We are a consumer toy brand and want a battery toy police robot for our window-box range, made for us under contract.
Children choose it for its looks and for what it does when switched on. It sells at a low shelf price.

1. Volume is 100,000 a year. Cost decides between any two solutions that both work.
2. It stands 180 mm high. Complete, with its dart loaded, it fits our window box, which is 210 mm high and 180 mm wide inside.
3. With batteries it weighs no more than 330 g.
4. Switched on, it walks forward by itself on tables and smooth floors, at 20 mm/s or more on fresh batteries. There is no remote control.
5. While it runs it plays a sound, and lights flash in the head, the chest and both shoulders.
6. It runs on three AA cells (IEC LR6, up to 14.5 by 50.5 mm), 4.5 V in all. A set lasts at least two hours of walking. The cells can be reached only with a tool, and the fastener stays with the cover.
7. Children will hold the legs while it runs. That must do no harm, however often it happens.
8. It does not topple on a slope of 8 degrees, whichever way it faces, with or without batteries.
9. Both arms can be raised by hand from hanging to straight forward. They stay where they are put, also while the dart is fired.
10. The right forearm launches a dart of up to 2 g, at least 1 m with the arm raised, with no more than 0.08 J. The launcher must not stay cocked on a pencil or anything else but its own dart.
11. It meets EN 71-1. That includes a pull of 90 N on the head and legs, a torque of 0.34 N m on each arm and foot, the drop test, and a dart at least 57 mm long with its tip.

## Design

**Walking with one motor**

A true two-legged gait has to shift the weight sideways, which means more driven axes than a cheap toy can carry. Driven wheels under still feet would be cheapest, but that is rolling. I choose a shuffle. One motor swings two rigid legs in opposite phase, and each foot stands on wheels that turn forward only. The foot that is pushed back holds, and the other rolls ahead.

The hip lies 81 mm above the floor and the ankle 24 mm, so the leg is 57 mm long. The crank sits 18 mm above the hip, and an eccentric with 2.5 mm of throw works in a closed fork on top of each leg. That swings the leg about 8 degrees each way and the foot 16 mm. The 12 mm wheels have 16 ratchet teeth, so up to π × 12 / 16 = 2.4 mm is lost before a pawl holds. About 13.5 mm a step remains.

If the sole were fixed to the leg, 8.2 degrees over a wheelbase of 49.5 mm would lift one of the foot's two wheels by 7 mm. So the foot pivots, and a strut 14 mm behind the hip line makes a parallelogram that keeps it level. A torque of 0.34 N m on a foot puts 340 / 14 = 24 N into the strut. Its ABS bar, 5 by 3.2 mm, buckles at about 94 N.

**Drive between the legs**

At the mass limit the robot weighs 3.2 N. Rolling drag on 2 mm axles is about 0.3 × 2/12 × 3.2 = 0.16 N. A foot that carries half the weight loses its grip at roughly 1.3 N, so more push than that is wasted.

A size 130 brushed motor gives about 0.5 mN m at 7,000 rpm on 4.5 V. Stages of 8:24, 10:30, 10:34 and 10:36 make 110:1. At 65 % efficiency the crank gets 35 mN m at 64 rpm. At mid-stroke a foot moves on average 2.5 × 57/18 = 7.9 mm per radian of crank, so each foot can push with 35 / (2 × 7.9) = 2.2 N. A worm would save a stage, but its friction would cost torque and battery life.

The gearbox has to fit between the forks, so it is 18.2 mm wide. The motor stands in it shaft down, 15.1 mm across its flats, and a crown gear turns the drive round the corner. Laid across the chest, motor and shaft would take 34 of the 52 mm inside, where I want the speaker on one side and the circuit board on the other.

Held legs call for a clutch. The output gear is loose on the 3 mm crankshaft, and a spring of about 5.5 N presses its face teeth into a collar. With flanks at 35 degrees it should start to slip near 50 mN m and ride over near 60. The motor keeps turning, and the whole toy draws about 0.55 A.

Two steel pins, 3 by 40 mm, pass through the gearbox and carry both legs and both struts. A pull of 90 N on one foot acts 17.9 mm from the case. That is 1,611 N mm on a section modulus of 2.65 mm³, or about 610 MPa, far over the yield of mild steel, so the pins are hardened. The eccentric's flange keeps the leg from sliding off. Ribs in both torso halves cradle the gearbox, so a pull on the legs passes through the case into the shells, which also trap the collar that holds the head.

**Cells, lights and sound**

The gearbox fills the depth of the trunk, and cells in the legs would need wires across moving hips. So the cells stand upright in a backpack. The door has three tabs at the top and a captive screw below. Supply is to run through a diode, a 0.5 A resettable fuse and a MOSFET, so the slide switch carries only gate current. Lamp leads pass through the hollow neck and the hollow shoulder pegs. Two decks keep the wires in the trunk above the moving forks, and the lower cell lead climbs inside the battery bay.

**Arms and dart**

Each arm turns on a flanged peg trapped between the torso halves. Detents would hold only a few positions, so I squeeze a 10 by 2.5 mm O-ring between flange and torso wall. I expect about 0.24 N m of friction. Firing asks less. The button needs about 4.5 N, which is 2.1 N of spring and 2.4 N of friction, at 43 mm from the shoulder axis, so 0.19 N m. Lugs end the travel at 0 and 90 degrees, and they take the test torque that the ring cannot hold.

A latch on the plunger would stay cocked with anything in the bore. Mine rises before a barb on the dart, so a smooth rod cannot hold the spring back. The spring goes from 4.1 to 0.6 N over 12 mm and gives 0.028 J. The stem is 4.4 mm thick. With its cup the dart is just under 60 mm long, and it weighs about 1.7 g. The tip is moulded over a 9 mm head on the stem, in a sleeve 12 mm across. The sleeve tapers to 11.8 mm at the back of the head, so a pull of 90 N puts 90 / 45.8 = 2.0 MPa into the TPE there. With a 7 mm head in a 9.4 mm sleeve it would be 3.2 MPa. Soft TPE doubles its length at about 2 MPa, so the larger head holds better, but only a test can show that the tip does not slip off.

**Making and assembling it**

At 100,000 a year nearly everything is injection-moulded. The shells are ABS, for the drop test, about 1.5 mm thick and split so that each half draws straight off. Gears, eccentrics, wheels and pawls are acetal, which runs well on steel and ABS. Lenses are smoked PC, and tyres and dart tip TPE. Gear shafts are headed from wire, and contacts are stamped. Twenty-five equal 2.2 by 8 mm screws close all the shells.

The left gearbox half lies on the bench. Its long bearings hold the gear shafts upright while the right half goes on. The legs are closed over their struts and slid onto the hip pins, and each eccentric is pressed home in its fork. Both flats on the crankshaft face one way, so one eccentric, turned over, serves both sides in opposite phase. Gearbox, head, arms and board then go into the rear shell, and four screws from behind close the torso. Those four screws also open it for repair. The pressed eccentrics are not meant to come off.

**Against the brief**

- Volume: every process suits 100,000 a year. Cost is not costed yet.
- Size: met, at 180 mm high and about 159 mm wide with the dart loaded.
- Mass: my budget says 260 g with cells. Even at 290 g it is under 330 g, to be weighed.
- Speed: 2 × 13.5 × 1.06 turns a second is about 29 mm/s on fresh cells. Over the 20 asked by calculation, but the diode's drop and the play in the pins are left out, so to be timed. It slows as they empty, and with soles 1.2 mm off the floor it will not manage carpet.
- Sound and lights: the speaker and four lamps are in. Their controller, and the supply's diode, fuse and MOSFET, are not on the model's board yet and have to be placed.
- Two hours: about 2 Ah at 0.4 A is well over that, to be tested.
- Access to the cells: met. The screw needs a screwdriver, and the door's 1.8 mm hole keeps its 2.2 mm thread. The bay, 43.8 mm wide and 53.8 mm between contacts, takes three of the largest cells.
- Held legs: the clutch is meant to cover it. Slip torque and tooth wear are to be tested, and also whether the 0.5 A fuse opens at the 0.55 A drawn meanwhile. If it does, it must be larger.
- Slope: with the centre of mass about 100 mm up, 8 degrees leaves it a 21 mm band between the wheels, and the cells move it by about 6 mm. Where it lies in that band, also with both arms raised, is to be worked out and tested. Play in the pins lets the body pitch 1.6 degrees, and facing downhill it will roll forward.
- Arms: travel is met. Holding during firing has a margin of only a quarter, less what the arm's own weight takes, so it is to be tested with greased rings.
- Dart: energy and length are met, and a common pencil does not fit the 6.2 mm bore. A thin rod with a step could still be latched, so the catch has to be shaped to refuse it. Range is to be tested with the arm well up.
- EN 71-1: missed, because of a sideways pull on a leg. Pulled up 8 mm in front of the neck's axis, the head puts 90 × 14.2 / 12.4 = 103 N on the neck's front lug, which bends at about 15 MPa. The head's 1.5 mm floor, which bears on it, is still to be worked out, and thickened if too weak. The whole set of tests is still to be run. I worry most about a sideways pull on a leg, which rests on the eccentric's press fit, and about the dart's soft tip. A leg that came off would bare steel pins and free small parts, and a lost tip is itself a small part and leaves a hard stem. Pulled sideways at the foot, 71 mm below the hip, 90 N makes 6.4 N m. The hip pin alone would see 2,400 MPa and the ABS round it about 170 MPa, which is too much for both. If the leg levers on the top of its fork instead, 100 mm above the pull and 11.4 mm above the crank, the eccentric's flange has to hold 90 × 100 / 11.4 = 790 N, and the ABS fork bends at about 400 MPa, some ten times what it bears. So before release the eccentrics must get a positive retainer and a stronger flange, but these alone will not do. The hip has to be worked out anew, with a pin, a hub and a fork that carry this moment. The model has none of this yet. Stretched to double its length, the tip can slip over the stem's head, which needs holes for the TPE to fill. Legs and tip are to be tested at 90 N.

design.py (build123d, millimetres) builds the pieces and their assembly, and ends with product, the parts list, where each made piece names the folder of its shop programs. Its other words: bodies: what moves as one, the first standing still; joins: how the copies of a body hold; joints: a tree, each at 0 in the pose drawn; after: joints that move first; holds_by: the pair that keeps a setting, or hand, or load; flexible: thin and springy; stops: copies that meet at the end of a range; loops: pins that close a linkage; couples: gears, screws, belts and cables; followers: pushed along until they touch; rolls: how it runs on the floor; springs: their two ends; cables: drawn only; order: each copy with the way it comes from, and how far; show: about six seconds of the product at work; set: formed after fitting; comes_out: pulls right out; along: threaded on before the wire is fixed; yearly: how many are made in a year; spec: the ratings, loads, sizes and flows of such a product; drives: what moves each axis; tools: tool points with their payload. Part 1 of 3:

FILE: design.py
"""Walking toy police robot: one motor shuffles both legs on ratchet wheels; lights, sound and a dart launcher."""

import math
from bisect import bisect
from functools import cache
from itertools import accumulate

from build123d import *

# x runs to the robot's left, y to its back, z up. The shells of head, trunk and shoulders share the robot's origin.


def box(u0, u1, v0, v1, radius=0):
    return [(u, v, radius) if radius else (u, v) for u, v in ((u0, v0), (u1, v0), (u1, v1), (u0, v1))]


def both(corners):
    """A symmetric outline from its right half, bottom to top."""
    return [*corners, *((-c[0], *c[1:]) for c in reversed(corners) if c[0])]


def trunk_row(z, half, front, back, n=2.5, arch=0, dip=0):
    return (z, -half, half, front, back, n, arch, dip)


def leg_row(z, front, back, x_in, x_out, tilt=0):
    return (z, -back, front, x_out - seam_x(z), seam_x(z) - x_in, 2.6, 0, 0, tilt)


def seam_x(z):
    return LEG_SEAM_X + LEG_SHEAR * z


def on_board(y, z):
    return (y - BOARD_AT[1], z - BOARD_AT[2])


def toward(start, distance, angle):
    return (start[0] + distance * math.cos(math.radians(angle)), start[1] + distance * math.sin(math.radians(angle)))


# ---------------------------------------------------------------- sizes
WALL, RIB, PLAY = 1.5, 1.1, 0.1
DRAFT = 1.0
FINE_DRAFT = 0.6
SHELL_DRAFT = 1.5
SHUT_DRAFT = 3
FRONT, REAR = 1, -1
OUTER, INNER = 1, -1
LEFT, RIGHT = 1, -1
UPRIGHT = Plane((0, 0, 0), x_dir=(0, 0, 1), z_dir=(0, -1, 0))  # rows run up, side 1 is the front

# One kind of screw: pan-head tapping screw 2.2 x 8, in a boss whose end pilots in the other half's tube
SCREW_D = 2.2
SCREW_L = 8
PILOT_D = 1.8
PILOT_DEPTH = 16
BOSS_D = 4.4
TUBE_D = 7
WELL_D = 4.8
SPIGOT = 0.9
SEAT = SPIGOT + WALL

# Steel pins are pressed into one of their two pieces and run in the other
PIN_PRESS, PIN_RUN, LEAD_IN = 0.05, 0.1, 0.3

# Axes: the crank lies over the leg's middle. Hip and ankle lie before it, and behind it a strut that keeps the sole level
LEG_Y = 2
HIP_Z = 81
ANKLE_Z = 24
FOOT_X = 27
HIP_Y, STRUT_Y = -7, 7
CRANK_RISE, THROW = 18, 2.5
HIP_RANGE = [math.degrees(math.asin((way * THROW - HIP_Y) / math.hypot(HIP_Y, CRANK_RISE)) + math.atan(HIP_Y / CRANK_RISE))
             for way in (-1, 1)]
SHOULDER_Z, ARM_RANGE, RIGHT_ARM_POSE = 140, 90, 10

# Head. A row: height, half width, depth to the front, depth to the back. An outline's corner: x, z, radius
HEAD = [trunk_row(*r) for r in ((149.5, 9.8, 12.2, 10), (151, 11, 14, 11.7), (155, 12.9, 15.6, 13.8), (160, 14.3, 16.5, 15),
                                (166, 15.2, 16.8, 15.5), (171, 15, 15.8, 14.8), (175, 12.6, 13, 12.3), (178, 7.8, 8, 7.6),
                                (179.3, 2, 2, 2))]
HEAD_RELIEF = 0.6
CREST = both([(3, 171.5, 1.5), (5, 175, 3), (5, 184)])
JAW = both([(0, 150.4, 30), (9, 151.4, 2), (12.2, 157, 4), (13.7, 163, 1), (12, 163.8, 0.5)])
EAR_D, EAR_X, EAR_Z = 12.5, 17.6, 163
VISOR = both([(0, 154.8, 30), (10, 156.6, 1), (10.8, 160.6, 3), (13, 164.6, 2), (12.4, 168.4, 0.8), (0, 168, 100)])
VISOR_TABS = both([(0, 153.8, 30), (7, 155, 1), (7, 169.3, 1)])
HEAD_SCREWS = [(-7, 172.4), (7, 172.4)]
HEAD_LED = (0, 162)
HEAD_POSTS = [(hand * 4.3, HEAD_LED[1]) for hand in (LEFT, RIGHT)]  # the lamp's socket keeps them from sliding on the visor
NECK = [(8.3, 0), (5.4, 5), (-5.4, 5), (-8.3, 0), (-5.4, -5), (5.4, -5)]
NECK_LUG, NECK_LUG_Z, NECK_TOP = (3.4, 7.3), HEAD[0][0] + WALL + 0.25, 153.9
NECK_WALL = 1.7

# Trunk: the skin from the pelvis up, then the room inside it
PELVIS = [trunk_row(*r) for r in ((72.5, 13, 6, 8, 3), (74, 15, 11, 12, 3), (78, 17.5, 15.7, 15, 3), (84, 20.5, 19, 16, 3),
                                  (90, 23, 21, 16, 3), (95, 24.1, 21.8, 16, 3), (100, 24.5, 22, 16, 3, 3.5))]
WAIST = [trunk_row(*r) for r in ((102.6, 24.3, 21, 16, 3, 7.5), (103.3, 23.8, 20.3, 16, 2.8, 7.6), (106.5, 23.9, 20.4, 16, 2.8, 8),
                                 (107.2, 24.4, 21.1, 16, 2.9, 8), (111.5, 25, 21.3, 16, 2.9, 9), (112.2, 25.5, 21.7, 16, 3, 9),
                                 (118, 25.8, 21.5, 16, 3, 8.2))]
CHEST_HALF, CHEST_FRONT = 27.3, 22.6
CHEST = [trunk_row(z, CHEST_HALF, CHEST_FRONT, 16, 4, arch, dip) for z, arch, dip in ((120, 7.2, 0), (148.5, 0, 8.8))]
YOKE = [trunk_row(*r) for r in ((151, 26, 21.9, 15.7, 3.6, 0, 10.9), (151, 24.4, 21.5, 15.4, 3.2, 0, 10.6),
                                (148.9, 22.8, 20.8, 15.1, 2.8, 0, 8.2), (150.2, 21, 20, 14.8, 2.6, 0, 8),
                                (149.2, 17, 15.6, 12.4, 2.4, 0, 5.8), (149.2, 10, 8, 8, 2.4))]
BELLY_ROOM = [trunk_row(*r) for r in ((74, 12, 5.5, 7.3, 3), (75.3, 13.8, 9.8, 11.2, 3), (79, 16.3, 14.2, 13.9, 3),
                                      (84, 18.9, 17.4, 14.4, 3), (88, 20.7, 18.9, 13, 3), (95, 22.6, 20.3, 12.9, 3),
                                      (99.5, 22.9, 20.4, 12.9, 3, 3), (103, 22.3, 18.9, 12.9, 2.8, 7), (107, 22.4, 19, 12.9, 2.8, 8),
                                      (112.5, 23.6, 19.8, 12.9, 2.9, 9), (119.5, 24.3, 20, 12.9, 3, 8))]
CHEST_ROOM = [trunk_row(z, CHEST_HALF - WALL, CHEST_FRONT - WALL, 12.9, 4, arch, dip) for z, arch, dip in ((121.6, 7, 0), (147.2, 0, 8.6))]
YOKE_ROOM = [trunk_row(*r) for r in ((147.4, 22, 19.4, 12.4, 3, 0, 8.1), (147.7, 16, 14.4, 11, 2.4, 0, 5.4), (147.7, 9, 7, 7, 2.4))]
REAR_DIP = 0.15  # the share of the neckline's dip that the back has
CROTCH = [(30, 70), (5.6, 70), (6.3, 74.4, 1), (8.7, 75.3, 1)]
CROTCH_CHEEK, CHEEK_DEPTH = [(5.8, 70), (12, 70), (12, 82), (9.5, 82), (6.9, 78.2, 4)], 0.6  # set back beside the crotch's middle
BUCKLE = both([(13.8, 103.7, 0.2), (0, 109, 19)])  # a crescent, sunk under the belt
BUCKLE_FLOOR = [trunk_row(*r) for r in ((100, 23.5, 22.1, 16, 3), (112, 23.5, 20.2, 16, 3))]
HIP_TOP = 94.8
LEG_OPENING = [*CROTCH, (8.9, 81.2, 1), (23, HIP_TOP - 0.3, 2), (30, HIP_TOP)]
TORSO_SCREWS = [(hand * x, z) for x, z in ((18.4, 99), (14.5, 139.5)) for hand in (LEFT, RIGHT)]
CRADLE_X, CRADLE_Z = 3, (70, 88)  # ribs in both halves of the crotch carry the gearbox, on which the legs hang
CRADLE_GAP = 0.4  # the front ribs locate it, and the rear ones take up a pull

# Chest plate, heat-staked over the chest lens
PLATE = both([(0, 124.9, 6.5), (6.4, 128.2, 2), (12, 126.8, 30), (21, 122.4, 1.5), (24.2, 123.6, 1), (24.2, 142.8, 1), (13, 139.6, 30),
              (0, 139.4, 60)])
PLATE_FACE = [trunk_row(z, CHEST_HALF + rise, CHEST_FRONT + rise, 16, 4)
              for z, rise in ((120, 1.4), (126, 1.55), (133, 1.65), (140, 1.55), (145, 1.4))]
PLATE_EDGE = 18.5
PLATE_PEG_X = 14
PLATE_PEG_D = 2.4
PLATE_PAD = 20
STAKE_D = 4
STAKE_H = 0.9
CHEST_LENS_D = 10.5
CHEST_LENS_Z = 132.7
CHEST_LENS_FLANGE = 12
CHEST_LED = 19.4

# Collar, which carries the neck
COLLAR_Y = -1.7
COLLAR_HALF = 18
COLLAR_DEEP = 14.8
COLLAR_TOP = 149.4
COLLAR_WALL = 1.75
COLLAR_PLANE = Plane((0, COLLAR_Y, 0), x_dir=(0, 0, 1), z_dir=(0, -1, 0))
COLLAR_LUG_X, COLLAR_LUG_Z, COLLAR_LUG = 20.6, 143.9, 3
COLLAR_LUG_Y = (-8.2, 2.9)
COLLAR_LUG_RAMP = [(-3.2, 147), (-9.2, 145.6), (-9.2, 147)]  # follows the roof of the torso
COLLAR_GUSSETS = [(-8.1, 15.8), (-3.6, 17.1), (1.3, 17.1)]  # front face, outer end
COLLAR_HEM = [(-22, 139.4), (-15, 141.4), (-8.3, COLLAR_LUG_Z), (3, COLLAR_LUG_Z), (7, 147.4), (22, 147.4)]

# Backpack for three IEC LR6 (AA) cells, 14.5 x 50.5 at most
PACK_HALF = 23.55
PACK_Z = (88.6, 148.6)
PACK_WALL = 1.3
FLOOR_Y = 13.3
DOOR_Y = 29.4
PACK_Y = 33
CELL_D = 14.3
CELL_L = 50.3
CELL_PITCH = 14.5
BAY_HALF = 21.9
BAY_Y, BAY_MIDDLE, BAY_REACH = FLOOR_Y + PACK_WALL, 118.1, 28
CELL_Y = BAY_Y + CELL_D / 2 + 0.05

# Contacts, held in their slots by barbs. A pip reaches each plus pole past the slots' lips, or centres a spring
CONTACT_T = 0.4
CONTACT_PAD = 0.7
CONTACT_H = 14.5
CONTACT_EDGE = 21.1
CONTACT_GAP = 0.95
BARB = 0.4  # bites 0.1 into each wall
PIP_D, PIP_H = 2.2, 0.5
LEAD_HOLE = (-19.2, 1.1, 0.9)  # an end contact's lead is soldered in here before the contact is pressed in
LEAD_X, LEAD_Z = 21.25, 135.2  # it lies in the bay's corner, and passes the floor at this height
CONTACT_FACE = BAY_REACH - CONTACT_PAD - CONTACT_T
CELL_SPRING = dict(wire=0.4, outer=4.6, active_coils=3, free_length=7, fitted_length=round(2 * CONTACT_FACE - PIP_H - CELL_L, 2))
DOOR_SCREW_Z = 85.6
DOOR_SCREW_L = 14
DOOR_SCREW_NECK = 7.8  # so long that the thread has left the boss before it reaches the door
DOOR_TABS_X = (-CELL_PITCH, 0, CELL_PITCH)
DOOR_TAB_W = 7
DOOR_TAB_TOP = PACK_Z[1] - 0.5
DOOR_SLIDE = 2.3
DOOR_RIBS_X, DOOR_RIB_H = (CELL_PITCH / 2, 20.7), 2.5

DECK_Z = 113  # a deck on each side of the gearbox keeps the wires and their slack out of the forks, and carries the board
SPEAKER_AT, SPEAKER_D, SPEAKER_TAGS, SPEAKER_RIB_Z = (-17.6, -1.3, 121), 28, (1.35, 8.9), 129.5
SOUND_SLOTS, SOUND_SLOT = (115.2, 118.2, 121.2), (7, 1.9)
BOARD_AT, BOARD_SIZE, BOARD_RIBS_Z = (15.4, -1.1, 124.3), (27, 22, 1.2), (118, 130)
SWITCH_Y = 3.3
SWITCH_Z = 116.3
SWITCH_BODY = (10.5, 5.7, 5)
SWITCH_LEVER = (3, 3, 6)
SWITCH_TRAVEL = 3
SWITCH_PITCH = 3
SWITCH_HOLE = 1
WIRE_HOLE = 0.8
PAD_PITCH = 2.2
BOARD_CORNER = 0.5
SWITCH_PINS = [on_board(SWITCH_Y + k * SWITCH_PITCH, SWITCH_Z) for k in (-1, 0, 1)]
PAD_ROW_Z = 133.3
PAD_ROWS = [("speaker", -6.6, PAD_ROW_Z), ("right lamp", -2.2, PAD_ROW_Z), ("head lamp", 2.2, PAD_ROW_Z), ("left lamp", 6.6, PAD_ROW_Z),
            ("motor", -12.2, 115.3)]
WIRE_PADS = {**{name: [(y, z), (y + PAD_PITCH, z)] for name, y, z in PAD_ROWS},
             "chest lamp": [(-9.4, 128.2), (-9.4, 128.2 - PAD_PITCH)], "battery": [(10.4, 123.9), (10.4, 123.9 + PAD_PITCH)]}
WIRE_D = 0.8
WIRE_BEND = 2.8
WIRE_PITCH = 1.1
WIRE_PLANES = (10, 11.4, 12.5)
WIRE_LANES = (-12.6, -13.7)
LED_D = 3  # T-1 lamp
LED_FLANGE = 1
LED_SOCKET = 3.2
LED_LEGS = 2.5
LED_LEG_L = 4
HEAD_LAMP_SEAT = 9.6
SHOULDER_LAMP_SEAT = 9.2
LENS_BACK = WALL + 1.1
VISOR_FLOOR = 9.3
SHOULDER_LENS_FLOOR = 7.5

# Shoulder. A row: x, lowest z, highest z, depth to the front, depth to the back
SHOULDER = [(28.2, 121.7, 150.5, 12.5, 12.5), (31, 118.8, 153.2, 14.8, 14.6), (35, 117.4, 156.7, 16.3, 16), (39, 118.8, 158, 16.5, 16.2),
            (44, 123.9, 156.3, 15.2, 15), (48, 128.2, 151.1, 12.6, 12.5), (52, 132.7, 144.2, 7.8, 7.8), (53.6, 135, 139.5, 2.8, 2.8)]
SHOULDER_LENS = [(32.4, 151.4, 4.5), (32.1, 137, 60), (33, 126.2, 2.7), (38, 126.6, 2.7), (43, 141, 25), (43.7, 151.8, 5)]
SHOULDER_LENS_TABS = [(34.4, 152.7, 1), (34.4, 125.2, 1), (37.4, 125.2, 1), (41, 152.7, 1)]
SHOULDER_SCREWS = [(47.2, 143.4), (33.6, 122.4)]
SHOULDER_POSTS = [(37.6, 147.8), (34.8, 129.6)]
SHOULDER_LED = (37.4, 140.5)

# The hollow peg that the arm turns on, with its friction ring and the lug that ends its travel
PEG_D = 10
PEG_BORE = 3.4
PEG_FLANGE_D = 14
PEG_FLANGE_X = 21.9
RING_CORD = 2.5  # O-ring 10 x 2.5, ISO 3601, greased; it holds about 0.24 N m, and a finger on the dart's button asks 0.19
RING_SQUEEZE = 0.65  # the arm's end play takes 0.1 of it
RING_ROOM = PEG_D / 2 + RING_CORD + 0.5
RING_X = CHEST_HALF - WALL - (RING_CORD - RING_SQUEEZE) / 2
ARM_LUG_R = 11
ARM_LUG_W = {FRONT: 3.2, REAR: 4.5}

# Arm: the upper arm rises from the elbow, and the forearm's x runs from the elbow to the hand
ELBOW = (51.8, 0, 109.5)
ARM_SPLAY = 19
ARM_TWIST = 12
ELBOW_BEND = {LEFT: 49, RIGHT: 56}
UPPER_ARM_D = 14
UPPER_ARM_BORE = 9.8
UPPER_ARM_ENDS = (2.2, 27.4)
UPPER_ARM_KEYS = (4.5, 25)
UPPER_ARM_FLATS = 12.2
CUFF_X, HAND_FLANGE = 34, (30.7, 32.2)
LEFT_FOREARM = [trunk_row(x, r, r - 0.2, r - 0.2, 2.2)
                for x, r in ((-11, 3), (-10, 7.6), (-6.5, 11.5), (-1, 13.3), (6, 13.7), (20, 12.9), (CUFF_X - 2, 11.8), (CUFF_X, 10.6))]
RIGHT_FOREARM = [trunk_row(x, r, r - 0.3, r - 0.3, 2.7) for x, r in ((-11, 4), (-10, 7.4), (-6.5, 10.4), (-1, 12.8), (6, 13), (18, 12.6),
                                                                     (27, 11.6), (CUFF_X - 2, 11.5), (CUFF_X, 10.6))]
CUFF_RING, CUFF_RISE = (27.5, 32), 0.8
HOUSING = [(0, -5), (3.5, -15.4, 2), (31, -15.4, 1), (31.8, -11, 1), (31.8, -5)]
HOUSING_HALF = 5.2
HOUSING_RIBS = (8, 12.5, 17)
SIDE_PANEL = [(6, -6.5, 1.5), (21, -5.5, 1.5), (19.5, 4.5, 1.5), (3.5, 6, 1.5)]
SIDE_PANEL_TOP = 13.4
PANEL_RIBS = (-3.2, -0.4, 2.4)
SIDE_RIDGE, SIDE_RIDGE_TOP = box(3, 24, -10.6, -8.4, 0.8), 10.4
FOREARM_SCREWS = [(2, 7.8), (21, 7.8)]
FIST = [(x, -wide, wide, wide - 0.6, wide - 0.6, 3.1)
        for x, wide in ((HAND_FLANGE[1], 7.6), (37, 7.45), (45.5, 7.15), (47.8, 6.5), (49, 4.6))]
FINGER_GAPS = (-3.4, 0, 3.4)
FINGER_ROOT = 39
THUMB = [(HAND_FLANGE[1], -2.6, 2.6, 3.2, 3.2, 2.4), (42, -2.4, 2.4, 3, 3, 2.4), (44.2, -1.8, 1.8, 2.2, 2.2, 2.2),
         (45, -0.7, 0.7, 0.8, 0.8, 2)]
THUMB_Y = -6.1
MUZZLE_D, MUZZLE_END, MUZZLE_FLANGE_D = 15.6, 44, 18
MUZZLE_KEY_Y, MUZZLE_KEY_D = -7.6, 1.8  # a peg on its flange, in a notch of the forearm's last rib

# Launcher, along the right forearm, cocked and with its dart loaded
PLUNGER_D = 8
PLUNGER_L = 6.5
PLUNGER_X = 7
PLUNGER_TRAVEL = 12
SPRING_SEAT_X = 6
ELBOW_BRACE_Y = -9.1  # the spring's seat runs on to here, and braces the rib that holds the upper arm
LAUNCH_SPRING = dict(wire=0.4, outer=5, active_coils=9, free_length=20.5, fitted_length=6.3)
CATCH_X = 26.9
CATCH_T = 2.2
CATCH_HALF, CATCH_STEM_HALF = 4.4, 3.5
CATCH_TRAVEL = 1.4
GUARD_TOP = -16.6
CATCH_TOP = GUARD_TOP - CATCH_TRAVEL  # pressed home, the button is flush with its two guards
CATCH_FOOT = 4.2
CATCH_SEAT = 9.4
CATCH_SPRING = dict(wire=0.25, outer=2.6, active_coils=7, free_length=8.7, fitted_length=round(CATCH_SEAT - CATCH_FOOT, 2))
DART_D = 4.4  # nowhere thinner, so that it bears the 0.34 N m and the 90 N of EN 71-1
DART_BARB_D = 5.8
DART_BORE = DART_BARB_D + 0.4
DART_FINS = (30.4, 56)
DART_HEAD_D, DART_HEAD_L = 9, 2  # locks the tip; at 90 N the sleeve round it sees 2.0 MPa
DART_END = 68  # with its cup the dart is over the 57 mm that EN 71-1 asks
SLEEVE_D, SLEEVE_L = 12, 5.5
CUP_D = 15

# Leg, about the crank's plumb line; the seam leans out, and would meet the floor at LEG_SEAM_X
LEG_SPLAY, LEG_SEAM_X = 6, 29
LEG_SHEAR = -math.tan(math.radians(LEG_SPLAY))
LEG_PLANE = Plane((LEG_SEAM_X, 0, 0), x_dir=(0, 0, 1), z_dir=(1, 0, 0))
# A row: height, depth to the front, depth to the back, inner x, outer x, tilt
SHIN = [leg_row(*r) for r in ((13, 17, 16.4, 10.6, 43), (24, 17.3, 16.6, 10.2, 43.2), (31, 17.3, 16.6, 10.1, 42.9, -0.8),
                              (37.8, 16.5, 16.3, 10.2, 41.3, -2))]
CALF = [leg_row(*r) for r in ((38.5, 15.8, 15.6, 10.5, 40.7, -2), (42, 14.8, 14.1, 10.7, 38.5, -1.8), (45.4, 14, 13.2, 10.8, 36.3, -1.4))]
KNEE = [leg_row(*r) for r in ((46, 13.4, 12.8, 11.1, 35.7, -1.3), (51.4, 15, 12.7, 10.8, 35.6, 0.6), (54.6, 14.2, 12.5, 10.5, 35.1, 0.9),
                              (55.4, 13.3, 12, 10.8, 34, 0.9), (56.7, 13.3, 12, 10.7, 33.8, 1))]
THIGH = [leg_row(*r) for r in ((57.5, 14, 12.5, 10.1, 34.3, 1.1), (62, 14.3, 12.8, 10, 34), (72, 14.3, 13, 9.9, 32.5),
                               (82, 13, 12.3, 9.9, 30.4), (88.5, 10, 9.5, 11.2, 28.6), (92.3, 6, 5.8, 14, 25.3), (93.8, 2, 2, 17.2, 21.2))]
LEG_CORE = [*SHIN[:3], leg_row(38, 16, 15.8, 10.4, 41, -2), leg_row(46, 13.7, 13, 11, 36, -1.2), leg_row(51.4, 14.3, 12.6, 10.8, 35.2),
            leg_row(56, 13.6, 12.3, 10.6, 34.1, 1), *THIGH[1:]]
ANKLE_CUT = [(-24, 35.5), (-16.2, 33.6, 2), (-13.6, 29, 10), (-12, 21.5, 10), (-8, 15.2, 6), (2.5, 15.5, 6), (8.4, 23, 10), (14, 30, 4),
             (24, 32), (24, 8), (-24, 8)]
ANKLE_DISC_Y, ANKLE_DISC_R = -2.5, 8.2
ANKLE_DISC = box(*(middle + way * ANKLE_DISC_R for middle in (ANKLE_DISC_Y, ANKLE_Z) for way in (-1, 1)), ANKLE_DISC_R - 0.05)
# Raised pads: outline, side, x of the face at the outline's foot, the face's slope, and the bevel round it
LEG_PADS = [(ANKLE_DISC, OUTER, 45.5, 0, 1.4), (box(-5.6, 5.6, 53.2, 64.4, 5.55), OUTER, 36.3, 0, 0.6),
            (box(-6, 6, 66, 89.6, 3.5), OUTER, 36.5, -0.22, 2.2), (ANKLE_DISC, INNER, 7.8, 0, 1.4),
            (box(-5.6, 5.6, 52.6, 70.6, 5.5), INNER, 8.7, 0, 0.6)]
LEG_SCREWS = [(0, 64.6), (-8, 42)]

# Fork, pins (diameter, length) and strut inside the leg
FORK_X = (9.5, 13.5)
FORK = [(-3.6, 75, 3), (4, 75, 3), (8.3, 87.5, 4), (9.2, 93, 6), (7.3, 110.4, 8), (-9, 110.4, 8), (-9.4, 93.5, 4), (-7.4, 90, 2),
        (-7.4, 85.2, 1), (-3.6, 83, 1)]  # a closed ring round the eccentric
FORK_WINDOW = [(-7.9, 85.5), (2, 85.5), (4.5, 83), (15, 83), (15, 112), (-10.1, 112), (-10.1, 93.5), (-7.9, 90)]
FORK_STOP = (-10.2, 91, 98)  # a rib before the fork, 0.5 past its swing; the bay's floor stops it behind
ECCENTRIC_D = 10
HIP_PIN = (3, 40)
HIP_END_X, HIP_MOUTH_X = 21.2, 11.4
ANKLE_PIN = (3, 32)
STRUT_PIN = (3, 26)
RUN = 0.2
STRUT_W, STRUT_T, STRUT_HUB_D = 5, 3.2, 5.6  # buckles at 94 N; 0.34 N m on a foot puts 24 N into it
STRUT_TOP_X = HIP_END_X - STRUT_T / 2 - 0.6

# Foot, about the floor under the leg's middle
TOE_Y, SOLE_Z, SOLE_SEAM = -17, 1.2, 4.5
FOOT_PLANE = Plane((0, TOE_Y, 0), x_dir=(0, 0, 1), z_dir=(0, -1, 0))
SOLE = [trunk_row(*r, 2.7) for r in ((SOLE_Z, 19, 19, 50), (2.2, 19.8, 19.8, 50.8), (SOLE_SEAM, 20, 20, 51))]
BOOT = [trunk_row(*r, 2.7) for r in ((SOLE_SEAM, 20, 20, 51), (9, 19.8, 19.7, 50.7), (12, 19.4, 19, 49.8), (13.4, 19.1, 18.5, 48.4))]
TOE_RIM = [trunk_row(*r, 2.7) for r in ((14.2, 19, 18.4, 6.2), (16.2, 18.8, 18.1, 6))]
TOE = [trunk_row(*r) for r in ((16.7, 17.6, 16.6, 5.6, 2.65), (19, 16.7, 15.2, 5.2, 2.6), (23.5, 13.6, 11.2, 4.6, 2.5),
                               (26.5, 8.6, 6.4, 3.8, 2.4), (27.9, 2.6, 1.8, 1.5, 2.3))]
BOOT_ROOM = [trunk_row(*r, 2.7) for r in ((SOLE_SEAM - 1, 18.55, 18.55, 49.55), (9, 18.3, 18.2, 49.2), (11.9, 17.9, 17.5, 47.9))]
TOE_ROOM = [trunk_row(*r) for r in ((12.7, 17.6, 17.1, 4.6, 2.7), (14.4, 17.2, 16.6, 4.4, 2.7), (16, 16.1, 15.2, 4.1, 2.65),
                                    (18.3, 15.4, 14, 3.8, 2.6), (22.6, 12.3, 10.1, 3.2, 2.5), (25.2, 7.7, 5.4, 2.5, 2.4),
                                    (26.4, 2.2, 1.4, 1, 2.3))]
HUMP = [trunk_row(*r, 2.6) for r in ((10, 13.7, 16.6, 20.6), (17, 13.5, 16, 17.8), (24, 13.2, 15.1, 14.9), (31, 12.6, 13.9, 13.2),
                                     (35.5, 11.6, 12.4, 11.8))]
HEEL_PLANE = Plane((0, 21, 0), x_dir=(0, 0, 1), z_dir=(0, -1, 0))  # a cap over the rear wheel
HEEL = [trunk_row(*r, 3) for r in ((10, 9.6, 14, 10), (13.5, 9.2, 13.9, 9.6), (15.2, 8.4, 13.6, 8.9), (16, 7.2, 13, 7.6))]
HEEL_ROOM = [trunk_row(*r, 3) for r in ((9, 8.1, 13, 8.5), (13.2, 7.7, 12.8, 8.1), (14.6, 6.7, 12.4, 7.1))]
TOE_STRAP = both([(5.2, -29.2, 1), (6, -24.6, 1), (24, -27.5), (24, -17), (6, -16.4)])
STRAP_RISE = 0.5
TONGUE_HALF = 5.6
TONGUE = [(-17.6, 20), (-17.4, 28.6, 0.6), (-14.4, 29, 3), (-11.6, 33.6), (-10, 33.6), (-10, 20)]  # from the side; it fills the leg's arch
FOOT_SCREWS, FOOT_SCREW_Z = [(-14.4, -5), (14.4, -5)], 5.8

# Ratchet wheels and pawls inside the foot, so far apart that it stands on 10 degrees with or without cells
WHEEL_Y = (-24, 25.5)
WHEEL_D = 12
DRUM_D = 9
WHEEL_HALF = 4.45
TYRE_X = (-3.6, 1.2)
RATCHET_X = 4.1
PAWL_X = 1.9  # clear of the tyre, with all end play taken up
AXLE = (2, 12)
RATCHET_TEETH, RATCHET_R, RATCHET_RAKE = 16, (4.1, 4.9), 2.5
PAWL_PIVOT = (-5.6, 5.6)  # from the axle
PAWL_HUB_D, PAWL_LIFT = 3, 12
PAWL_CATCH = 80  # the angle round the wheel at which the hook lies
PAWL_BACK = (RATCHET_R[1] + 2, -10)  # the corner of the hook that meets its stop
POST_X = (4.6, 7.4)

# Gearbox, module 0.5: 8:24 crown, 10:30, 10:34, 10:36, in all 110:1
MODULE = 0.5
SHIFT = 0.35
BACKLASH = 0.1
PRESSURE = 20
MOTOR_TEETH = 8
CROWN_TEETH = 24
PINION_TEETH = 10
SECOND_TEETH = 30
THIRD_TEETH = 34
OUTPUT_TEETH = 36
CRANK = (LEG_Y, HIP_Z + CRANK_RISE)
THIRD_WAY, SECOND_WAY, CROWN_WAY = 212, 92, 35.6
THIRD = toward(CRANK, MODULE * (OUTPUT_TEETH + PINION_TEETH) / 2, THIRD_WAY)
SECOND = toward(THIRD, MODULE * (THIRD_TEETH + PINION_TEETH) / 2, SECOND_WAY)
CROWN = toward(SECOND, MODULE * (SECOND_TEETH + PINION_TEETH) / 2, CROWN_WAY)

# Where the faces of each gear lie along its shaft
CROWN_X = (-6.5, -3.9, -2.7, -1.7)
CROWN_R = (5.6, 6.5)  # its rim clears the second gear's pinion
SECOND_X = (CROWN_X[0], -4.3, -1.6)
THIRD_X = (-3.9, -1.9, 2)
OUTPUT_X = (-0.6, 1.6)
OUTPUT_HUB_X, OUTPUT_HUB_D, OUTPUT_BORE = -3, 4.7, 3.08
GEAR_HUB_D = 4.2

# Each gear is pressed over a knurl, which adds 0.15 to its fit, and up to its shaft's collar
SHAFT, SHAFT_X, PRESS = (2, 17), -9, 0.06
SHAFT_COLLAR = (3.2, 0.6)
BEARING_X = {LEFT: 2.4, RIGHT: CROWN_X[0] - SHAFT_COLLAR[1] - 0.15}  # the long left bearings hold the shafts upright until the case is shut
CASE_HALF = 9.1
CASE_WALL = 1.2
CASE_TOP = 145
CASE_STEP = 128.4
CASE = [(-8.6, 77.3, 3.6), (12.3, 77.1, 3.6), (12.3, 89, 10), (13.2, 95, 10), (13.2, CASE_TOP), (-11.7, CASE_TOP), (-11.7, CASE_STEP + 0.2),
        (-17.6, CASE_STEP, 3), (-17.8, 103, 20), (-18.7, 87.6, 9)]
CASE_SCREWS = [(LEG_Y, HIP_Z), (9.5, 115.6), (-13.9, 124.6)]
HIP_BOSS_D, HIP_BOSS_X = 6.4, 5

# Size 130 motor, shaft down
MOTOR_Z = 121
MOTOR_D = 20.1
MOTOR_FLATS = 15.1
MOTOR_L = 25
MOTOR_CAP = 5
MOTOR_NOSE = (6.1, 1.6)
MOTOR_SHAFT_L = 9
MOTOR_TAB_Y = 6.6
MOTOR_TAB_L = 3
MOTOR_PINION_Z = (113.6, 118)

# Crankshaft. A spring presses the loose output gear into a toothed collar; when the legs are held it backs off and slips.
# Collar and bush are its journals. Each is pressed on a flat and up to that flat's shoulder, and an eccentric up to each of them
CRANKSHAFT, CRANK_FLAT = (3, 27), 0.45
JOURNAL_D, JOURNAL_RUN = 5, 0.14
BUSH_X = 7
ECCENTRIC_X = (9.4, 13.6)
ECCENTRIC_FLANGE = (12.5, 0.8)
CLUTCH_TEETH = 8
CLUTCH_R = (2.2, 4)
CLUTCH_H = 0.6
CLUTCH_BACK = 3.7
CLUTCH_SPRING = dict(wire=0.45, outer=4.2, active_coils=3.5, free_length=6.5, fitted_length=BUSH_X + OUTPUT_HUB_X)  # the shaft centres it


# ---------------------------------------------------------------- sculpted bodies and drafted features
# A row is one section of a body: (place along it, one edge, other edge, height on side 1, height on side -1, fullness, arch, dip, tilt).
# Fullness 2 is an ellipse, 4 nearly square. Arch lifts the section's middle, dip drops its crown, tilt lifts its other edge.


def padded(row):
    return (*row, *(2.5, 0, 0, 0)[len(row) - 5:])


def smooth(rows, step=3.0):
    """Rows at even steps, on curves that pass through the given ones without overshooting."""
    rows = [padded(r) for r in rows]
    if len(rows) == 2:
        return rows
    spans = [math.hypot(b[0] - a[0], max(abs(v - u) for u, v in zip(a[1:5], b[1:5]))) for a, b in zip(rows, rows[1:])]
    rates = [[(v - u) / h for u, v in zip(a, b)] for a, b, h in zip(rows, rows[1:], spans)]
    slopes = [rates[0], *([2 * p * q / (p + q) if p * q > 0 else 0 for p, q in zip(a, b)] for a, b in zip(rates, rates[1:])), rates[-1]]
    marks, count, out = [0, *accumulate(spans)], max(round(sum(spans) / step), 4), []
    for i in range(count + 1):
        k = min(bisect(marks, s := marks[-1] * i / count) - 1, len(spans) - 1)
        t, h = (s - marks[k]) / spans[k], spans[k]
        out.append(tuple((1 + 2 * t) * (1 - t) ** 2 * a + t * (1 - t) ** 2 * h * p + t * t * (3 - 2 * t) * b + t * t * (t - 1) * h * q
                         for a, b, p, q in zip(rows[k], rows[k + 1], slopes[k], slopes[k + 1])))
    return out


def inset(rows, wall, start=None, end=None):
    """The rows of a body that lies one wall inside (outside, if negative). start and end cut it off or run it on to that place."""
    fine, out = smooth(rows, 1.0), []
    for k, row in enumerate(fine):
        a, b = fine[max(k - 2, 0)], fine[min(k + 2, len(fine) - 1)]
        ways = (-1, 1, 1, 1)
        slopes = [way * (b[i] - a[i]) / (b[0] - a[0]) for i, way in enumerate(ways, 1)]
        shift = wall * math.sin(math.atan(sum(slopes) / 4))
        new = (row[0] + shift, *(row[i] + way * (s * shift - wall * math.hypot(1, s)) for i, (way, s) in enumerate(zip(ways, slopes), 1)),
               *row[5:])
        if min(new[2] - new[1], 2 * new[3], 2 * new[4]) > 1.5 and (not out or new[0] > out[-1][0] + 0.03):
            out.append(new)
    for way, limit in ((1, start), (-1, end)):
        if limit is not None:
            out = [r for r in out[::way] if way * (r[0] - limit) > 0.3]
            out = [(limit, *out[0][1:]), *out][::way]
    return out


def section(row, side, lean, sink=0.0, shear=0.0, cap=0.0):
    """Half of a section. It leans in from the parting for draft, and starts sink beyond it."""
    x, y0, y1, high, low, n, arch, dip, tilt = row
    height, middle, half = (high if side > 0 else low) + sink, (y0 + y1) / 2, (y1 - y0) / 2
    lean = min(lean * height / half, 0.5)

    def point(turn):
        h = abs(math.sin(turn)) ** (2 / n) if 0 < turn < math.pi - 1e-9 else 0
        u = (1 - lean * h) * math.copysign(abs(math.cos(turn)) ** (2 / n), math.cos(turn))
        along = x + arch * (1 - u * u) - dip * (0.25 * h + 0.75 * h ** 3) + tilt * u + cap * height * h
        return Vector(along, middle + half * u, side * (height * h - sink) + shear * along)

    fine = [point(math.pi * (1 - math.cos(k * math.pi / 120)) / 2) for k in range(121)]
    run = [0, *accumulate((b - a).length for a, b in zip(fine, fine[1:]))]
    spots = [(bisect(run, s := run[-1] * k / 12) - 1, s) for k in range(1, 12)]
    points = [fine[0], *(fine[i] + (fine[i + 1] - fine[i]) * ((s - run[i]) / (run[i + 1] - run[i])) for i, s in spots), fine[-1]]
    ways = [(b - a).normalized() * (run[-1] / 12) for a, b in (fine[:2], fine[-2:])]
    return Edge.make_spline(points, ways, parameters=list(range(13)), scale=False)


def sewn(faces, at):
    solid = Solid(Shell(faces)).fix()
    return solid.transform_shape(at.reverse_transform)


def half_body(runs, side, at, sink=0.0, shear=0.0, steep=None):
    """One side of a body that is parted along its length. Each run of rows is one smooth face; runs meet in creases."""
    slope, runs, faces, rim = math.tan(math.radians(SHELL_DRAFT)), [smooth(run) for run in runs], [], []
    ends = {runs[0][0]: slope, runs[-1][-1]: -slope}
    for run in runs:
        curves = []
        for k, row in enumerate(run):
            a, b = run[max(k - 1, 0)], run[min(k + 1, len(run) - 1)]
            more = steep or (1.3 if len(runs) > 1 else math.hypot(1, max(abs(b[1] - a[1]), abs(b[2] - a[2])) / max(abs(b[0] - a[0]), 0.01)))
            curves.append(section(row, side, slope * min(more, 4), sink, shear, ends.get(row, 0)))
            if row in ends:
                rim.append(Edge.make_line(curves[-1] @ 1, curves[-1] @ 0))
                faces.append(Face(Wire([curves[-1], rim[-1]])))
        faces += Shell.make_loft([Wire([c]) for c in curves], ruled=len(curves) == 2).faces()
        rim += [e for e in faces[-1].edges() if abs((e @ 0.5).Z - shear * (e @ 0.5).X + side * sink) < 1e-3]
    return sewn([*faces, Face(Wire(rim))], at)


def whole_body(runs, at):
    """A body that is drawn from its mould along its length."""
    curves = [[Wire([section(row, 1, 0), section(row, -1, 0)]) for row in smooth(run)] for run in runs]
    faces = [face for run in curves for face in Shell.make_loft(run, ruled=len(run) == 2).faces()]
    return sewn([*faces, Face(curves[0][0]), Face(curves[-1][-1])], at)


def steps(rows):
    """Runs with a crease at every row."""
    return [[a, b] for a, b in zip(rows, rows[1:])]


def outline(corners, grow=0.0, height=0.0):
    """A closed wire through corners (u, v) or (u, v, radius), grown all round."""
    points = [Vector(*c[:2], height) for c in corners]
    sense = math.copysign(1, sum(a.cross(b).Z for a, b in zip(points, points[1:] + points[:1])))
    bends = []
    for k, corner in enumerate(corners):
        a, b = (points[k] - points[k - 1]).normalized(), (points[(k + 1) % len(points)] - points[k]).normalized()
        turn = math.atan2(a.cross(b).Z, a.dot(b))
        tip = points[k] + (a + b).cross(Vector(0, 0, sense)) * (grow / (1 + a.dot(b)))
        radius = max(corner[2] + grow * sense * math.copysign(1, turn), 0.1) if len(corner) > 2 else 0
        leg = radius * math.tan(abs(turn) / 2)
        bends.append((tip - a * leg, tip + (b - a).normalized() * radius * (1 / math.cos(turn / 2) - 1), tip + b * leg, radius))
    edges = []
    for before, (start, middle, end, radius) in zip(bends[-1:] + bends, bends):
        edges += [Edge.make_line(before[2], start)] + ([Edge.make_three_point_arc(start, middle, end)] if radius else [])
    return Wire(edges)


def prism(corners, plane, start, end, draft=DRAFT, grow=0.0):
    """An outline on a plane, extruded from start, where it has its size, to end. It narrows by draft on the way (widens, if negative)."""
    taper = abs(end - start) * math.tan(math.radians(draft))
    return Solid.make_loft([plane * outline(corners, grow, start), plane * outline(corners, grow - taper, end)], ruled=True)


def flipped(corners, hand):
    return [(hand * c[0], *c[1:]) for c in corners]


def peg(d, at, plane, start, end, draft=FINE_DRAFT):
    """A round boss or hole, d across at start, that narrows by draft toward end (widens, if negative)."""
    length = abs(end - start)
    base = Plane(plane.from_local_coords((*at, start)), x_dir=plane.x_dir, z_dir=plane.z_dir * math.copysign(1, end - start))
    if not draft:
        return Solid.make_cylinder(d / 2, length, base)
    return Solid.make_cone(d / 2, d / 2 - length * math.tan(math.radians(draft)), length, base)


def turned(profile, origin=(0, 0, 0), axis=(0, 0, 1), across=(1, 0, 0), angle=360):
    """A body of revolution from points (radius, place along the axis) or (radius, place, corner radius)."""
    plane = Plane(origin, x_dir=across, z_dir=Vector(across).cross(Vector(axis)))
    return Solid.revolve(Face(plane * outline(profile)), angle, Axis(origin, axis))


def half_turned(profile, z, side, hand=LEFT):
    """The front or rear half of a body of revolution about an axis along x."""
    return turned(profile, (0, 0, z), (hand, 0, 0), (0, 0, side * hand), 180)


def spot(at, plane, side, level=0.0):
    """The place of a screw or a lamp: z points to that side of the plane."""
    return Location(Plane(plane.from_local_coords((*at, level)), x_dir=plane.x_dir, z_dir=plane.z_dir * side))


def pin_hole(d, at, plane, mouth, end, draft=0.0):
    """A hole with a lead-in at its mouth; it is d across at its end."""
    deep = abs(end - mouth)
    r = d / 2 + (deep - LEAD_IN) * math.tan(math.radians(draft))
    profile = [(0, -0.05), (r + LEAD_IN + 0.05, -0.05), (r, LEAD_IN), (d / 2, deep), (0, deep)]
    return spot(at, plane, math.copysign(1, end - mouth), mouth) * turned(profile)


def boss(at, plane, side, level=0.0):
    """The boss that a screw cuts its thread in; its end pilots in the other half."""
    r, hole, slope = BOSS_D / 2, PILOT_D / 2, math.tan(math.radians(FINE_DRAFT))
    return spot(at, plane, side, level) * turned([(hole, -SPIGOT), (r - 0.3, -SPIGOT), (r, 0.3 - SPIGOT), (r + 28 * slope, 27), (0, 27),
                                                  (0, PILOT_DEPTH), (hole - (PILOT_DEPTH + SPIGOT) * slope, PILOT_DEPTH)])


def tube(at, plane, side, level=0.0):
    return peg(TUBE_D, at, plane, level, level + side * 28, -FINE_DRAFT)


def well(at, plane, side, level=0.0):
    """The hollow of a tube: a socket for the boss, the screw's hole, and the well for its head."""
    r, hole, lean = BOSS_D / 2 + PLAY, SCREW_D / 2 + 0.15, 30 * math.tan(math.radians(FINE_DRAFT))
    return spot(at, plane, side, level) * turned([(0, -0.05), (r + 0.05, -0.05), (r, SPIGOT), (hole, SPIGOT), (hole, SEAT),
                                                  (WELL_D / 2, SEAT), (WELL_D / 2 + lean, SEAT + 30), (0, SEAT + 30)])


def screw_places(points, plane, side, level=lambda at: 0):
    return [spot(at, plane, side, level(at) + side * SEAT) for at in points]


def rib(u0, u1, v0, v1, plane, tip, root):
    """A rib that has its size at its tip, and thickens toward its root."""
    return prism(box(min(u0, u1), max(u0, u1), min(v0, v1), max(v0, v1)), plane, tip, root, -FINE_DRAFT)


def common(body, *tools):
    """What a body shares with each of the tools."""
    return [solid for tool in tools for solid in (body & tool).solids()]


# ---------------------------------------------------------------- lenses: a plug that fills the window, and tabs behind the wall
def window(corners, grow=0.0):
    return prism(corners, Plane.XZ, 1, 24, FINE_DRAFT, grow + 0.1)


def lens(skin, corners, tabs, proud, floor, lamp, lamp_seat):
    with BuildPart() as part:
        add(common(skin(FRONT, -proud), window(corners)))
        add(common(skin(FRONT, WALL + 0.08, 1), window(tabs)))
        add(skin(FRONT, LENS_BACK, 1), mode=Mode.SUBTRACT)
        split(bisect_by=Plane.XZ.offset(floor))
        # socket for the lamp
        add(common(skin(FRONT, WALL + 0.5), peg(LED_D + 2.2, lamp, Plane.XZ, lamp_seat, 24, -DRAFT)
                   - peg(LED_SOCKET, lamp, Plane.XZ, 0, 25, 0)))
    return part.part


def lens_post(skin, at):
    """A post of the rear half that keeps a lens in its window."""
    return common(skin(FRONT, LENS_BACK + 0.08, 3), peg(2.4, at, Plane.XZ, 16, -2.5, -FINE_DRAFT))


# ---------------------------------------------------------------- head
@cache
def head_skin(side, wall=0.0, sink=0.0):
    return half_body([inset(HEAD, wall, start=HEAD[0][0] + wall) if wall else HEAD], side, UPRIGHT, sink)


def ears(side, wall=0.0):
    r, x = EAR_D / 2 - wall, EAR_X - wall
    profile = [(0, 11), (r + 0.3, 11), (r, x - 0.25, 0.8), (0, x)]
    return [turned(profile, (0, 0, EAR_Z), (hand, 0, 0), (0, 0, 1)) if wall else half_turned(profile, EAR_Z, side, hand)
            for hand in (LEFT, RIGHT)]


def neck_hole():
    return prism(NECK, Plane.XY, HEAD[0][0] - 2, NECK_TOP + 1, 0, PLAY)


def head_half(side):
    with BuildPart() as half:
        add(head_skin(side))
        add(common(head_skin(side, -HEAD_RELIEF), *(prism(relief, Plane.XZ, -side, side * 22)
                                                    for relief in (CREST, JAW)[:2 if side == FRONT else 1])))
        add(ears(side))
        add([head_skin(side, WALL, 1), *ears(side, WALL)], mode=Mode.SUBTRACT)
        add(neck_hole(), mode=Mode.SUBTRACT)
    return half.part


def make_head_front():
    with BuildPart() as head:
        add(head_half(FRONT))
        add(window(VISOR, PLAY), mode=Mode.SUBTRACT)
        add(common(head_skin(FRONT, WALL / 2, 2), *(boss(at, Plane.XZ, FRONT) for at in HEAD_SCREWS)))
    return head.part


def make_head_rear():
    with BuildPart() as head:
        add(head_half(REAR))
        add(common(head_skin(REAR, WALL / 2, 2), *(tube(at, Plane.XZ, REAR) for at in HEAD_SCREWS),
                   *(peg(2.4, at, Plane.XZ, 16, -20, -FINE_DRAFT) for at in HEAD_POSTS)))
        add([solid for at in HEAD_POSTS for solid in lens_post(head_skin, at)])
        add([well(at, Plane.XZ, REAR) for at in HEAD_SCREWS], mode=Mode.SUBTRACT)
    return head.part


def make_visor():
    return lens(head_skin, VISOR, VISOR_TABS, -0.1, VISOR_FLOOR, HEAD_LED, HEAD_LAMP_SEAT)


def collar_body(wall=0.0, bottom=139.0):
    top, lean = COLLAR_TOP - wall, (COLLAR_TOP - bottom) * math.tan(math.radians(DRAFT))
    rows = [(bottom, lean), (top - 0.8, 0), (top, -0.8)]
    return whole_body(steps([trunk_row(z, COLLAR_HALF - wall + more - 0.2, *[COLLAR_DEEP - wall + more - 0.2] * 2, 2.4)
                             for z, more in rows]), COLLAR_PLANE)


def collar_hem():
    return prism([*COLLAR_HEM, (COLLAR_HEM[-1][0], 120), (COLLAR_HEM[0][0], 120)], Plane.YZ, -40, 40, 0)


def neck_windows(top):
    """Windows under the neck's lugs, in which the motor's terminals stand."""
    return [prism(box(-NECK_LUG[0] - 0.3, NECK_LUG[0] + 0.3, *sorted((way * NECK[1][1], way * (NECK_LUG[1] + 1)))), Plane.XY, COLLAR_LUG_Z,
                  top, 0) for way in (1, -1)]


def make_collar():
    with BuildPart() as collar:
        add(collar_body())
        # lugs that the torso traps
        add(prism(box(-COLLAR_LUG_X, COLLAR_LUG_X, *COLLAR_LUG_Y), Plane.XY, COLLAR_LUG_Z, COLLAR_LUG_Z + COLLAR_LUG)
            - prism(COLLAR_LUG_RAMP, Plane.YZ, -40, 40, 0))
        add([collar_body(COLLAR_WALL, 138), collar_hem()], mode=Mode.SUBTRACT)
        # room for the stubs of the head's gates
        add(prism(box(NECK[0][0] + 0.1, HEAD[0][2] + 0.4, -2, 2), Plane.XY, COLLAR_TOP - 0.4, NECK_TOP, -SHUT_DRAFT), mode=Mode.SUBTRACT)
        add(prism(NECK, Plane.XY, COLLAR_TOP - 0.5, NECK_TOP, FINE_DRAFT))
        # lugs that the head closes under
        add(prism(box(-NECK_LUG[0], NECK_LUG[0], -NECK_LUG[1], NECK_LUG[1]), Plane.XY, NECK_LUG_Z, NECK_TOP))
        add([prism(NECK, Plane.XY, COLLAR_LUG_Z, NECK_TOP + 1, DRAFT, -NECK_WALL), *neck_windows(NECK_LUG_Z)], mode=Mode.SUBTRACT)
        add(rib(-RIB / 2, RIB / 2, -NECK[1][1] + 1, NECK[1][1] - 1, Plane.XY, COLLAR_TOP - COLLAR_WALL, NECK_TOP))  # ties the two lugs
        # gussets behind the torso's lugs
        add([rib(hand * (CASE_HALF + 2.4), hand * x, y, y + WALL, Plane.XY, COLLAR_LUG_Z, COLLAR_TOP - 0.9)
             for y, x in COLLAR_GUSSETS for hand in (LEFT, RIGHT)])
    return collar.part


# ---------------------------------------------------------------- trunk
def for_side(runs, side):
    """The back has no arches, and little of the neckline's dip."""
    return runs if side == FRONT else [[(*row[:6], 0, row[7] * REAR_DIP) for row in run] for run in runs]


def trunk_skin(side):
    if side == FRONT:
        return half_body([PELVIS, *steps([PELVIS[-1], *WAIST, *CHEST, *YOKE])], side, UPRIGHT)
    # over the back the yoke's ridges run straight
    ridges = both([(CHEST_HALF + 4, 60), (CHEST_HALF + 4, CHEST[-1][0] - 7.7), *((row[2], row[0]) for row in YOKE[:-1])])
    back_rows = [PELVIS[-1], *WAIST, CHEST[0], (YOKE[0][0] + 3, *CHEST[0][1:])]
    return common(half_body(for_side([PELVIS, *steps(back_rows)], side), side, UPRIGHT), prism(ridges, Plane.XZ, 0, -20, SHELL_DRAFT))[0]


@cache
def trunk_room(side, grow=0.0):
    belly, upper = ([(row[0] + grow * ((row[0] > SHOULDER_Z) - (row[0] < HIP_Z - 5)), row[1] - grow, *(size + grow for size in row[2:5]),
                      *row[5:]) for row in rows]
                    for rows in (BELLY_ROOM, CHEST_ROOM + YOKE_ROOM))
    return half_body(for_side([belly, *steps([belly[-1], *upper])], side), side, UPRIGHT, 1 + grow)


def pack_room(grow=0.0):
    return prism(box(-BAY_HALF, BAY_HALF, PACK_Z[0] + WALL, BAY_MIDDLE + BAY_REACH + 0.2, 1), Plane.XZ, 2, -FLOOR_Y - grow,
                 FINE_DRAFT, grow)

def trunk_openings(side):
    """Where the legs, the collar and the shoulder pegs pass."""
    if side == FRONT:
        legs = [prism(flipped(LEG_OPENING, hand), Plane.XZ, -1, 26, SHUT_DRAFT, 0.7) for hand in (LEFT, RIGHT)]
    else:
        legs = [prism(flipped([*CROTCH, (8.9, top), (30, top)], hand), Plane.XZ, 1, -deep, SHUT_DRAFT, grow)
                for top, deep, grow in ((HIP_TOP, FLOOR_Y, 0.7), (PACK_Z[0] - 0.3, 19, 0.8)) for hand in (LEFT, RIGHT)]
    neck = whole_body([[trunk_row(z, COLLAR_HALF + PLAY, *[COLLAR_DEEP + PLAY] * 2, 2.4)
                        for z in (139 if side == FRONT else CASE_TOP, 156)]], COLLAR_PLANE)
    reach, face = RING_ROOM, CHEST_HALF - WALL + 0.05
    # for the friction rings
    seat = [(0, face - 3), (reach, face - 3), (reach, face - 0.7), (reach - 0.8, face + 0.1), (0, face + 0.1)]
    seats = [prism(flipped(box(face - 4, face, SHOULDER_Z - 9, SHOULDER_Z + 9), hand), Plane.XZ, -side * 0.5, side * 9)
             & turned(seat, (0, 0, SHOULDER_Z), (hand, 0, 0), (0, 0, 1)) for hand in (LEFT, RIGHT)]
    return [*legs, neck, *seats, *(peg(PEG_D + 0.3, (0, SHOULDER_Z), Plane.YZ, hand * 24.9, hand * 32, 0) for hand in (LEFT, RIGHT))]


def speaker_place():
    return Location(Plane(SPEAKER_AT, x_dir=(0, 1, 0), z_dir=(-1, 0, 0)))


def trunk_ribs(side):
    """The decks, notched ribs for the speaker and the board, and the slots for the collar's lugs."""
    r, (x, y, _), (wide, _, thick) = SPEAKER_D / 2, BOARD_AT, BOARD_SIZE
    speaker = speaker_place() * turned([(0, 1.1), (r - 2, 0.8), (r - 2, 0.05), (r + PLAY, 0.05), (r + PLAY, -1.2), (r - 1.6, -1.2),
                                        (r - 2.3, -3.4), (0, -3.7)])
    board = prism(box(x - PLAY, x + thick + PLAY, 100, 135), Plane.XZ, 0, side * (wide / 2 + PLAY) - y, 0)
    ribs = [rib(hand * (CASE_HALF + 0.3), hand * 30, DECK_Z - RIB, DECK_Z, Plane.XZ, 0, side * 24) - speaker for hand in (LEFT, RIGHT)]
    ribs.append(rib(SPEAKER_AT[0] + 3, SPEAKER_AT[0] - 2.4, SPEAKER_RIB_Z - RIB / 2, SPEAKER_RIB_Z + RIB / 2, Plane.XZ, side * 7, side * 24)
                - speaker)
    ribs += [rib(x - 1.8, x + thick + 1.8, z - RIB / 2, z + RIB / 2, Plane.XZ, side * (wide / 2 - 1.2) - y, side * 24) - board
             for z in BOARD_RIBS_Z]
    # the lower screws' bosses are tied to the flanks, and their tubes joined to them
    half = RIB / 2 if side == FRONT else 2.2
    ribs += [rib(u + math.copysign(1.5, u), math.copysign(30, u), z - half, z + half, Plane.XZ, side * 0.2, side * 24)
             for u, z in TORSO_SCREWS[:2]]
    ribs += [rib(hand * (COLLAR_HALF + 0.4), hand * (COLLAR_LUG_X + 0.6), *zs, Plane.XZ, 0, side * 24)
             for zs in ((COLLAR_LUG_Z - PLAY - RIB, COLLAR_LUG_Z - PLAY), (COLLAR_LUG_Z + COLLAR_LUG + PLAY, 150))
             for hand in (LEFT, RIGHT)]
    return ribs


def pelvis_recesses():
    cheeks = half_body([[(*row[:3], row[3] - CHEEK_DEPTH, *row[4:]) for row in PELVIS[:-1]]], FRONT, UPRIGHT)
    return [prism(BUCKLE, Plane.XZ, 17, 24, -DRAFT) - half_body([BUCKLE_FLOOR], FRONT, UPRIGHT, steep=1.3),
            *(prism(flipped(CROTCH_CHEEK, hand), Plane.XZ, 7, 24, -DRAFT) - cheeks for hand in (LEFT, RIGHT))]


def make_torso_front():
    case = prism(CASE, Plane.YZ, -CASE_HALF, CASE_HALF, 0, PLAY)
    lamp, pegs = (0, CHEST_LENS_Z), [(hand * PLATE_PEG_X, CHEST_LENS_Z) for hand in (LEFT, RIGHT)]
    with BuildPart() as torso:
        add(trunk_skin(FRONT))
        add([trunk_room(FRONT), *trunk_openings(FRONT), *pelvis_recesses()], mode=Mode.SUBTRACT)
        cradles = [rib(hand * x, hand * (x + RIB), *zs, Plane.XZ, tip, 24) - case
                   for x, zs, tip in ((CRADLE_X, CRADLE_Z, 0), (5.4, (124, 130.4), 12)) for hand in (LEFT, RIGHT)]
        stops = [rib(hand * (PEG_FLANGE_X - 0.2), hand * 30, SHOULDER_Z + ARM_LUG_W[FRONT], COLLAR_TOP, Plane.XZ, RING_ROOM, 24)
                 for hand in (LEFT, RIGHT)]
        pads = [peg(CHEST_LENS_FLANGE + 3, lamp, Plane.XZ, CHEST_FRONT - 2.3, 24, -10),
                peg(LED_D + 2.4, lamp, Plane.XZ, CHEST_LED, 24, -DRAFT),
                *(peg(STAKE_D + 1.4, at, Plane.XZ, PLATE_PAD, 24, -10) for at in pegs)]
        stops += [rib(hand * (sum(FORK_X) - RIB) / 2, hand * (sum(FORK_X) + RIB) / 2, *FORK_STOP[1:], Plane.XZ, -FORK_STOP[0], 24)
                  for hand in (LEFT, RIGHT)]
        add(common(trunk_room(FRONT, WALL / 2), *(boss(at, Plane.XZ, FRONT) for at in TORSO_SCREWS), *trunk_ribs(FRONT), *cradles, *stops,
                   *pads))
        add([peg(CHEST_LENS_FLANGE + 0.9, lamp, Plane.XZ, CHEST_FRONT - 1, 24, -DRAFT), peg(LED_SOCKET, lamp, Plane.XZ, 18, 24, 0),
             *(peg(PLATE_PEG_D + 0.2, at, Plane.XZ, 18, 24, 0) for at in pegs)], mode=Mode.SUBTRACT)
    return torso.part


def bay_ends():
    """The frames of the bay's two ends: x across, y up from the floor, z from the contacts' faces toward the cells."""
    return [Plane((0, BAY_Y, BAY_MIDDLE + way * CONTACT_FACE), x_dir=(-way, 0, 0), z_dir=(0, 0, -way)) for way in (1, -1)]


def bay_fittings():
    """Pads behind the contacts, lips in front of their edges, and dividers between the cells."""
    fittings, mid, wall = [], CELL_PITCH / 2, BAY_REACH + 0.5
    for way in (1, -1):
        def fitting(x0, x1, z0, z1, high, draft=-FINE_DRAFT):
            return prism(box(*sorted((way * x0, way * x1)), *sorted((BAY_MIDDLE + way * z0, BAY_MIDDLE + way * z1))), Plane.XZ,
                         -BAY_Y - high, 0.5 - BAY_Y, draft)
        fittings += [fitting(x - 1, x + 1, CONTACT_FACE + CONTACT_T + 0.12, wall, 11) for x in (-CELL_PITCH, 0, CELL_PITCH)]
        fittings += [fitting(*xs, CONTACT_FACE - 1.05, CONTACT_FACE - 0.15, 6)
                     for xs in ((-BAY_HALF - 0.5, 1.2 - CONTACT_EDGE), (mid - 2.2, mid + 2.2), (CONTACT_EDGE - 1.2, BAY_HALF + 0.5))]
        fittings += [fitting(*xs, CONTACT_FACE - 0.6, wall, 6, 0)
                     for xs in ((-BAY_HALF - 0.5, -CONTACT_EDGE - 0.3), (mid - CONTACT_GAP + 0.3, mid + CONTACT_GAP - 0.3),
                                (CONTACT_EDGE + 0.3, BAY_HALF + 0.5))]
    # a fence that keeps the minus lead in its corner
    fittings.append(rib(1.9 - LEAD_X, 0.9 - LEAD_X, TORSO_SCREWS[0][1] + 4, LEAD_Z - 4, Plane.XZ, -BAY_Y - 1.6, 0.5 - BAY_Y))
    return fittings + [rib(x - 0.5, x + 0.5, BAY_MIDDLE - 16, BAY_MIDDLE + 16, Plane.XZ, -BAY_Y - 4, 0.5 - BAY_Y) for x in (-mid, mid)]


def door_slots(top=PACK_Z[1] + 1):
    return [prism(box(x - DOOR_TAB_W / 2 - 0.2, x + DOOR_TAB_W / 2 + 0.2, DOOR_Y - 0.05, DOOR_Y + WALL + 0.1), Plane.XY,
                  BAY_MIDDLE + BAY_REACH - 0.5, top, 0) for x in DOOR_TABS_X]


def flank_notches():
    """Sound slots on the right, and the switch's slot on the left."""
    notches = [prism(box(-30, -BAY_HALF + 1, z - SOUND_SLOT[1] / 2, z + SOUND_SLOT[1] / 2), Plane.XZ, 0.5, -SOUND_SLOT[0], SHUT_DRAFT)
               for z in SOUND_SLOTS]
    reach, half = SWITCH_Y + (SWITCH_LEVER[0] + SWITCH_TRAVEL) / 2 + 0.4, SWITCH_LEVER[1] / 2 + 0.5
    return [*notches, prism(box(BAY_HALF - 1, 30, SWITCH_Z - half, SWITCH_Z + half), Plane.XZ, 1, -reach, SHUT_DRAFT, 0.3)]
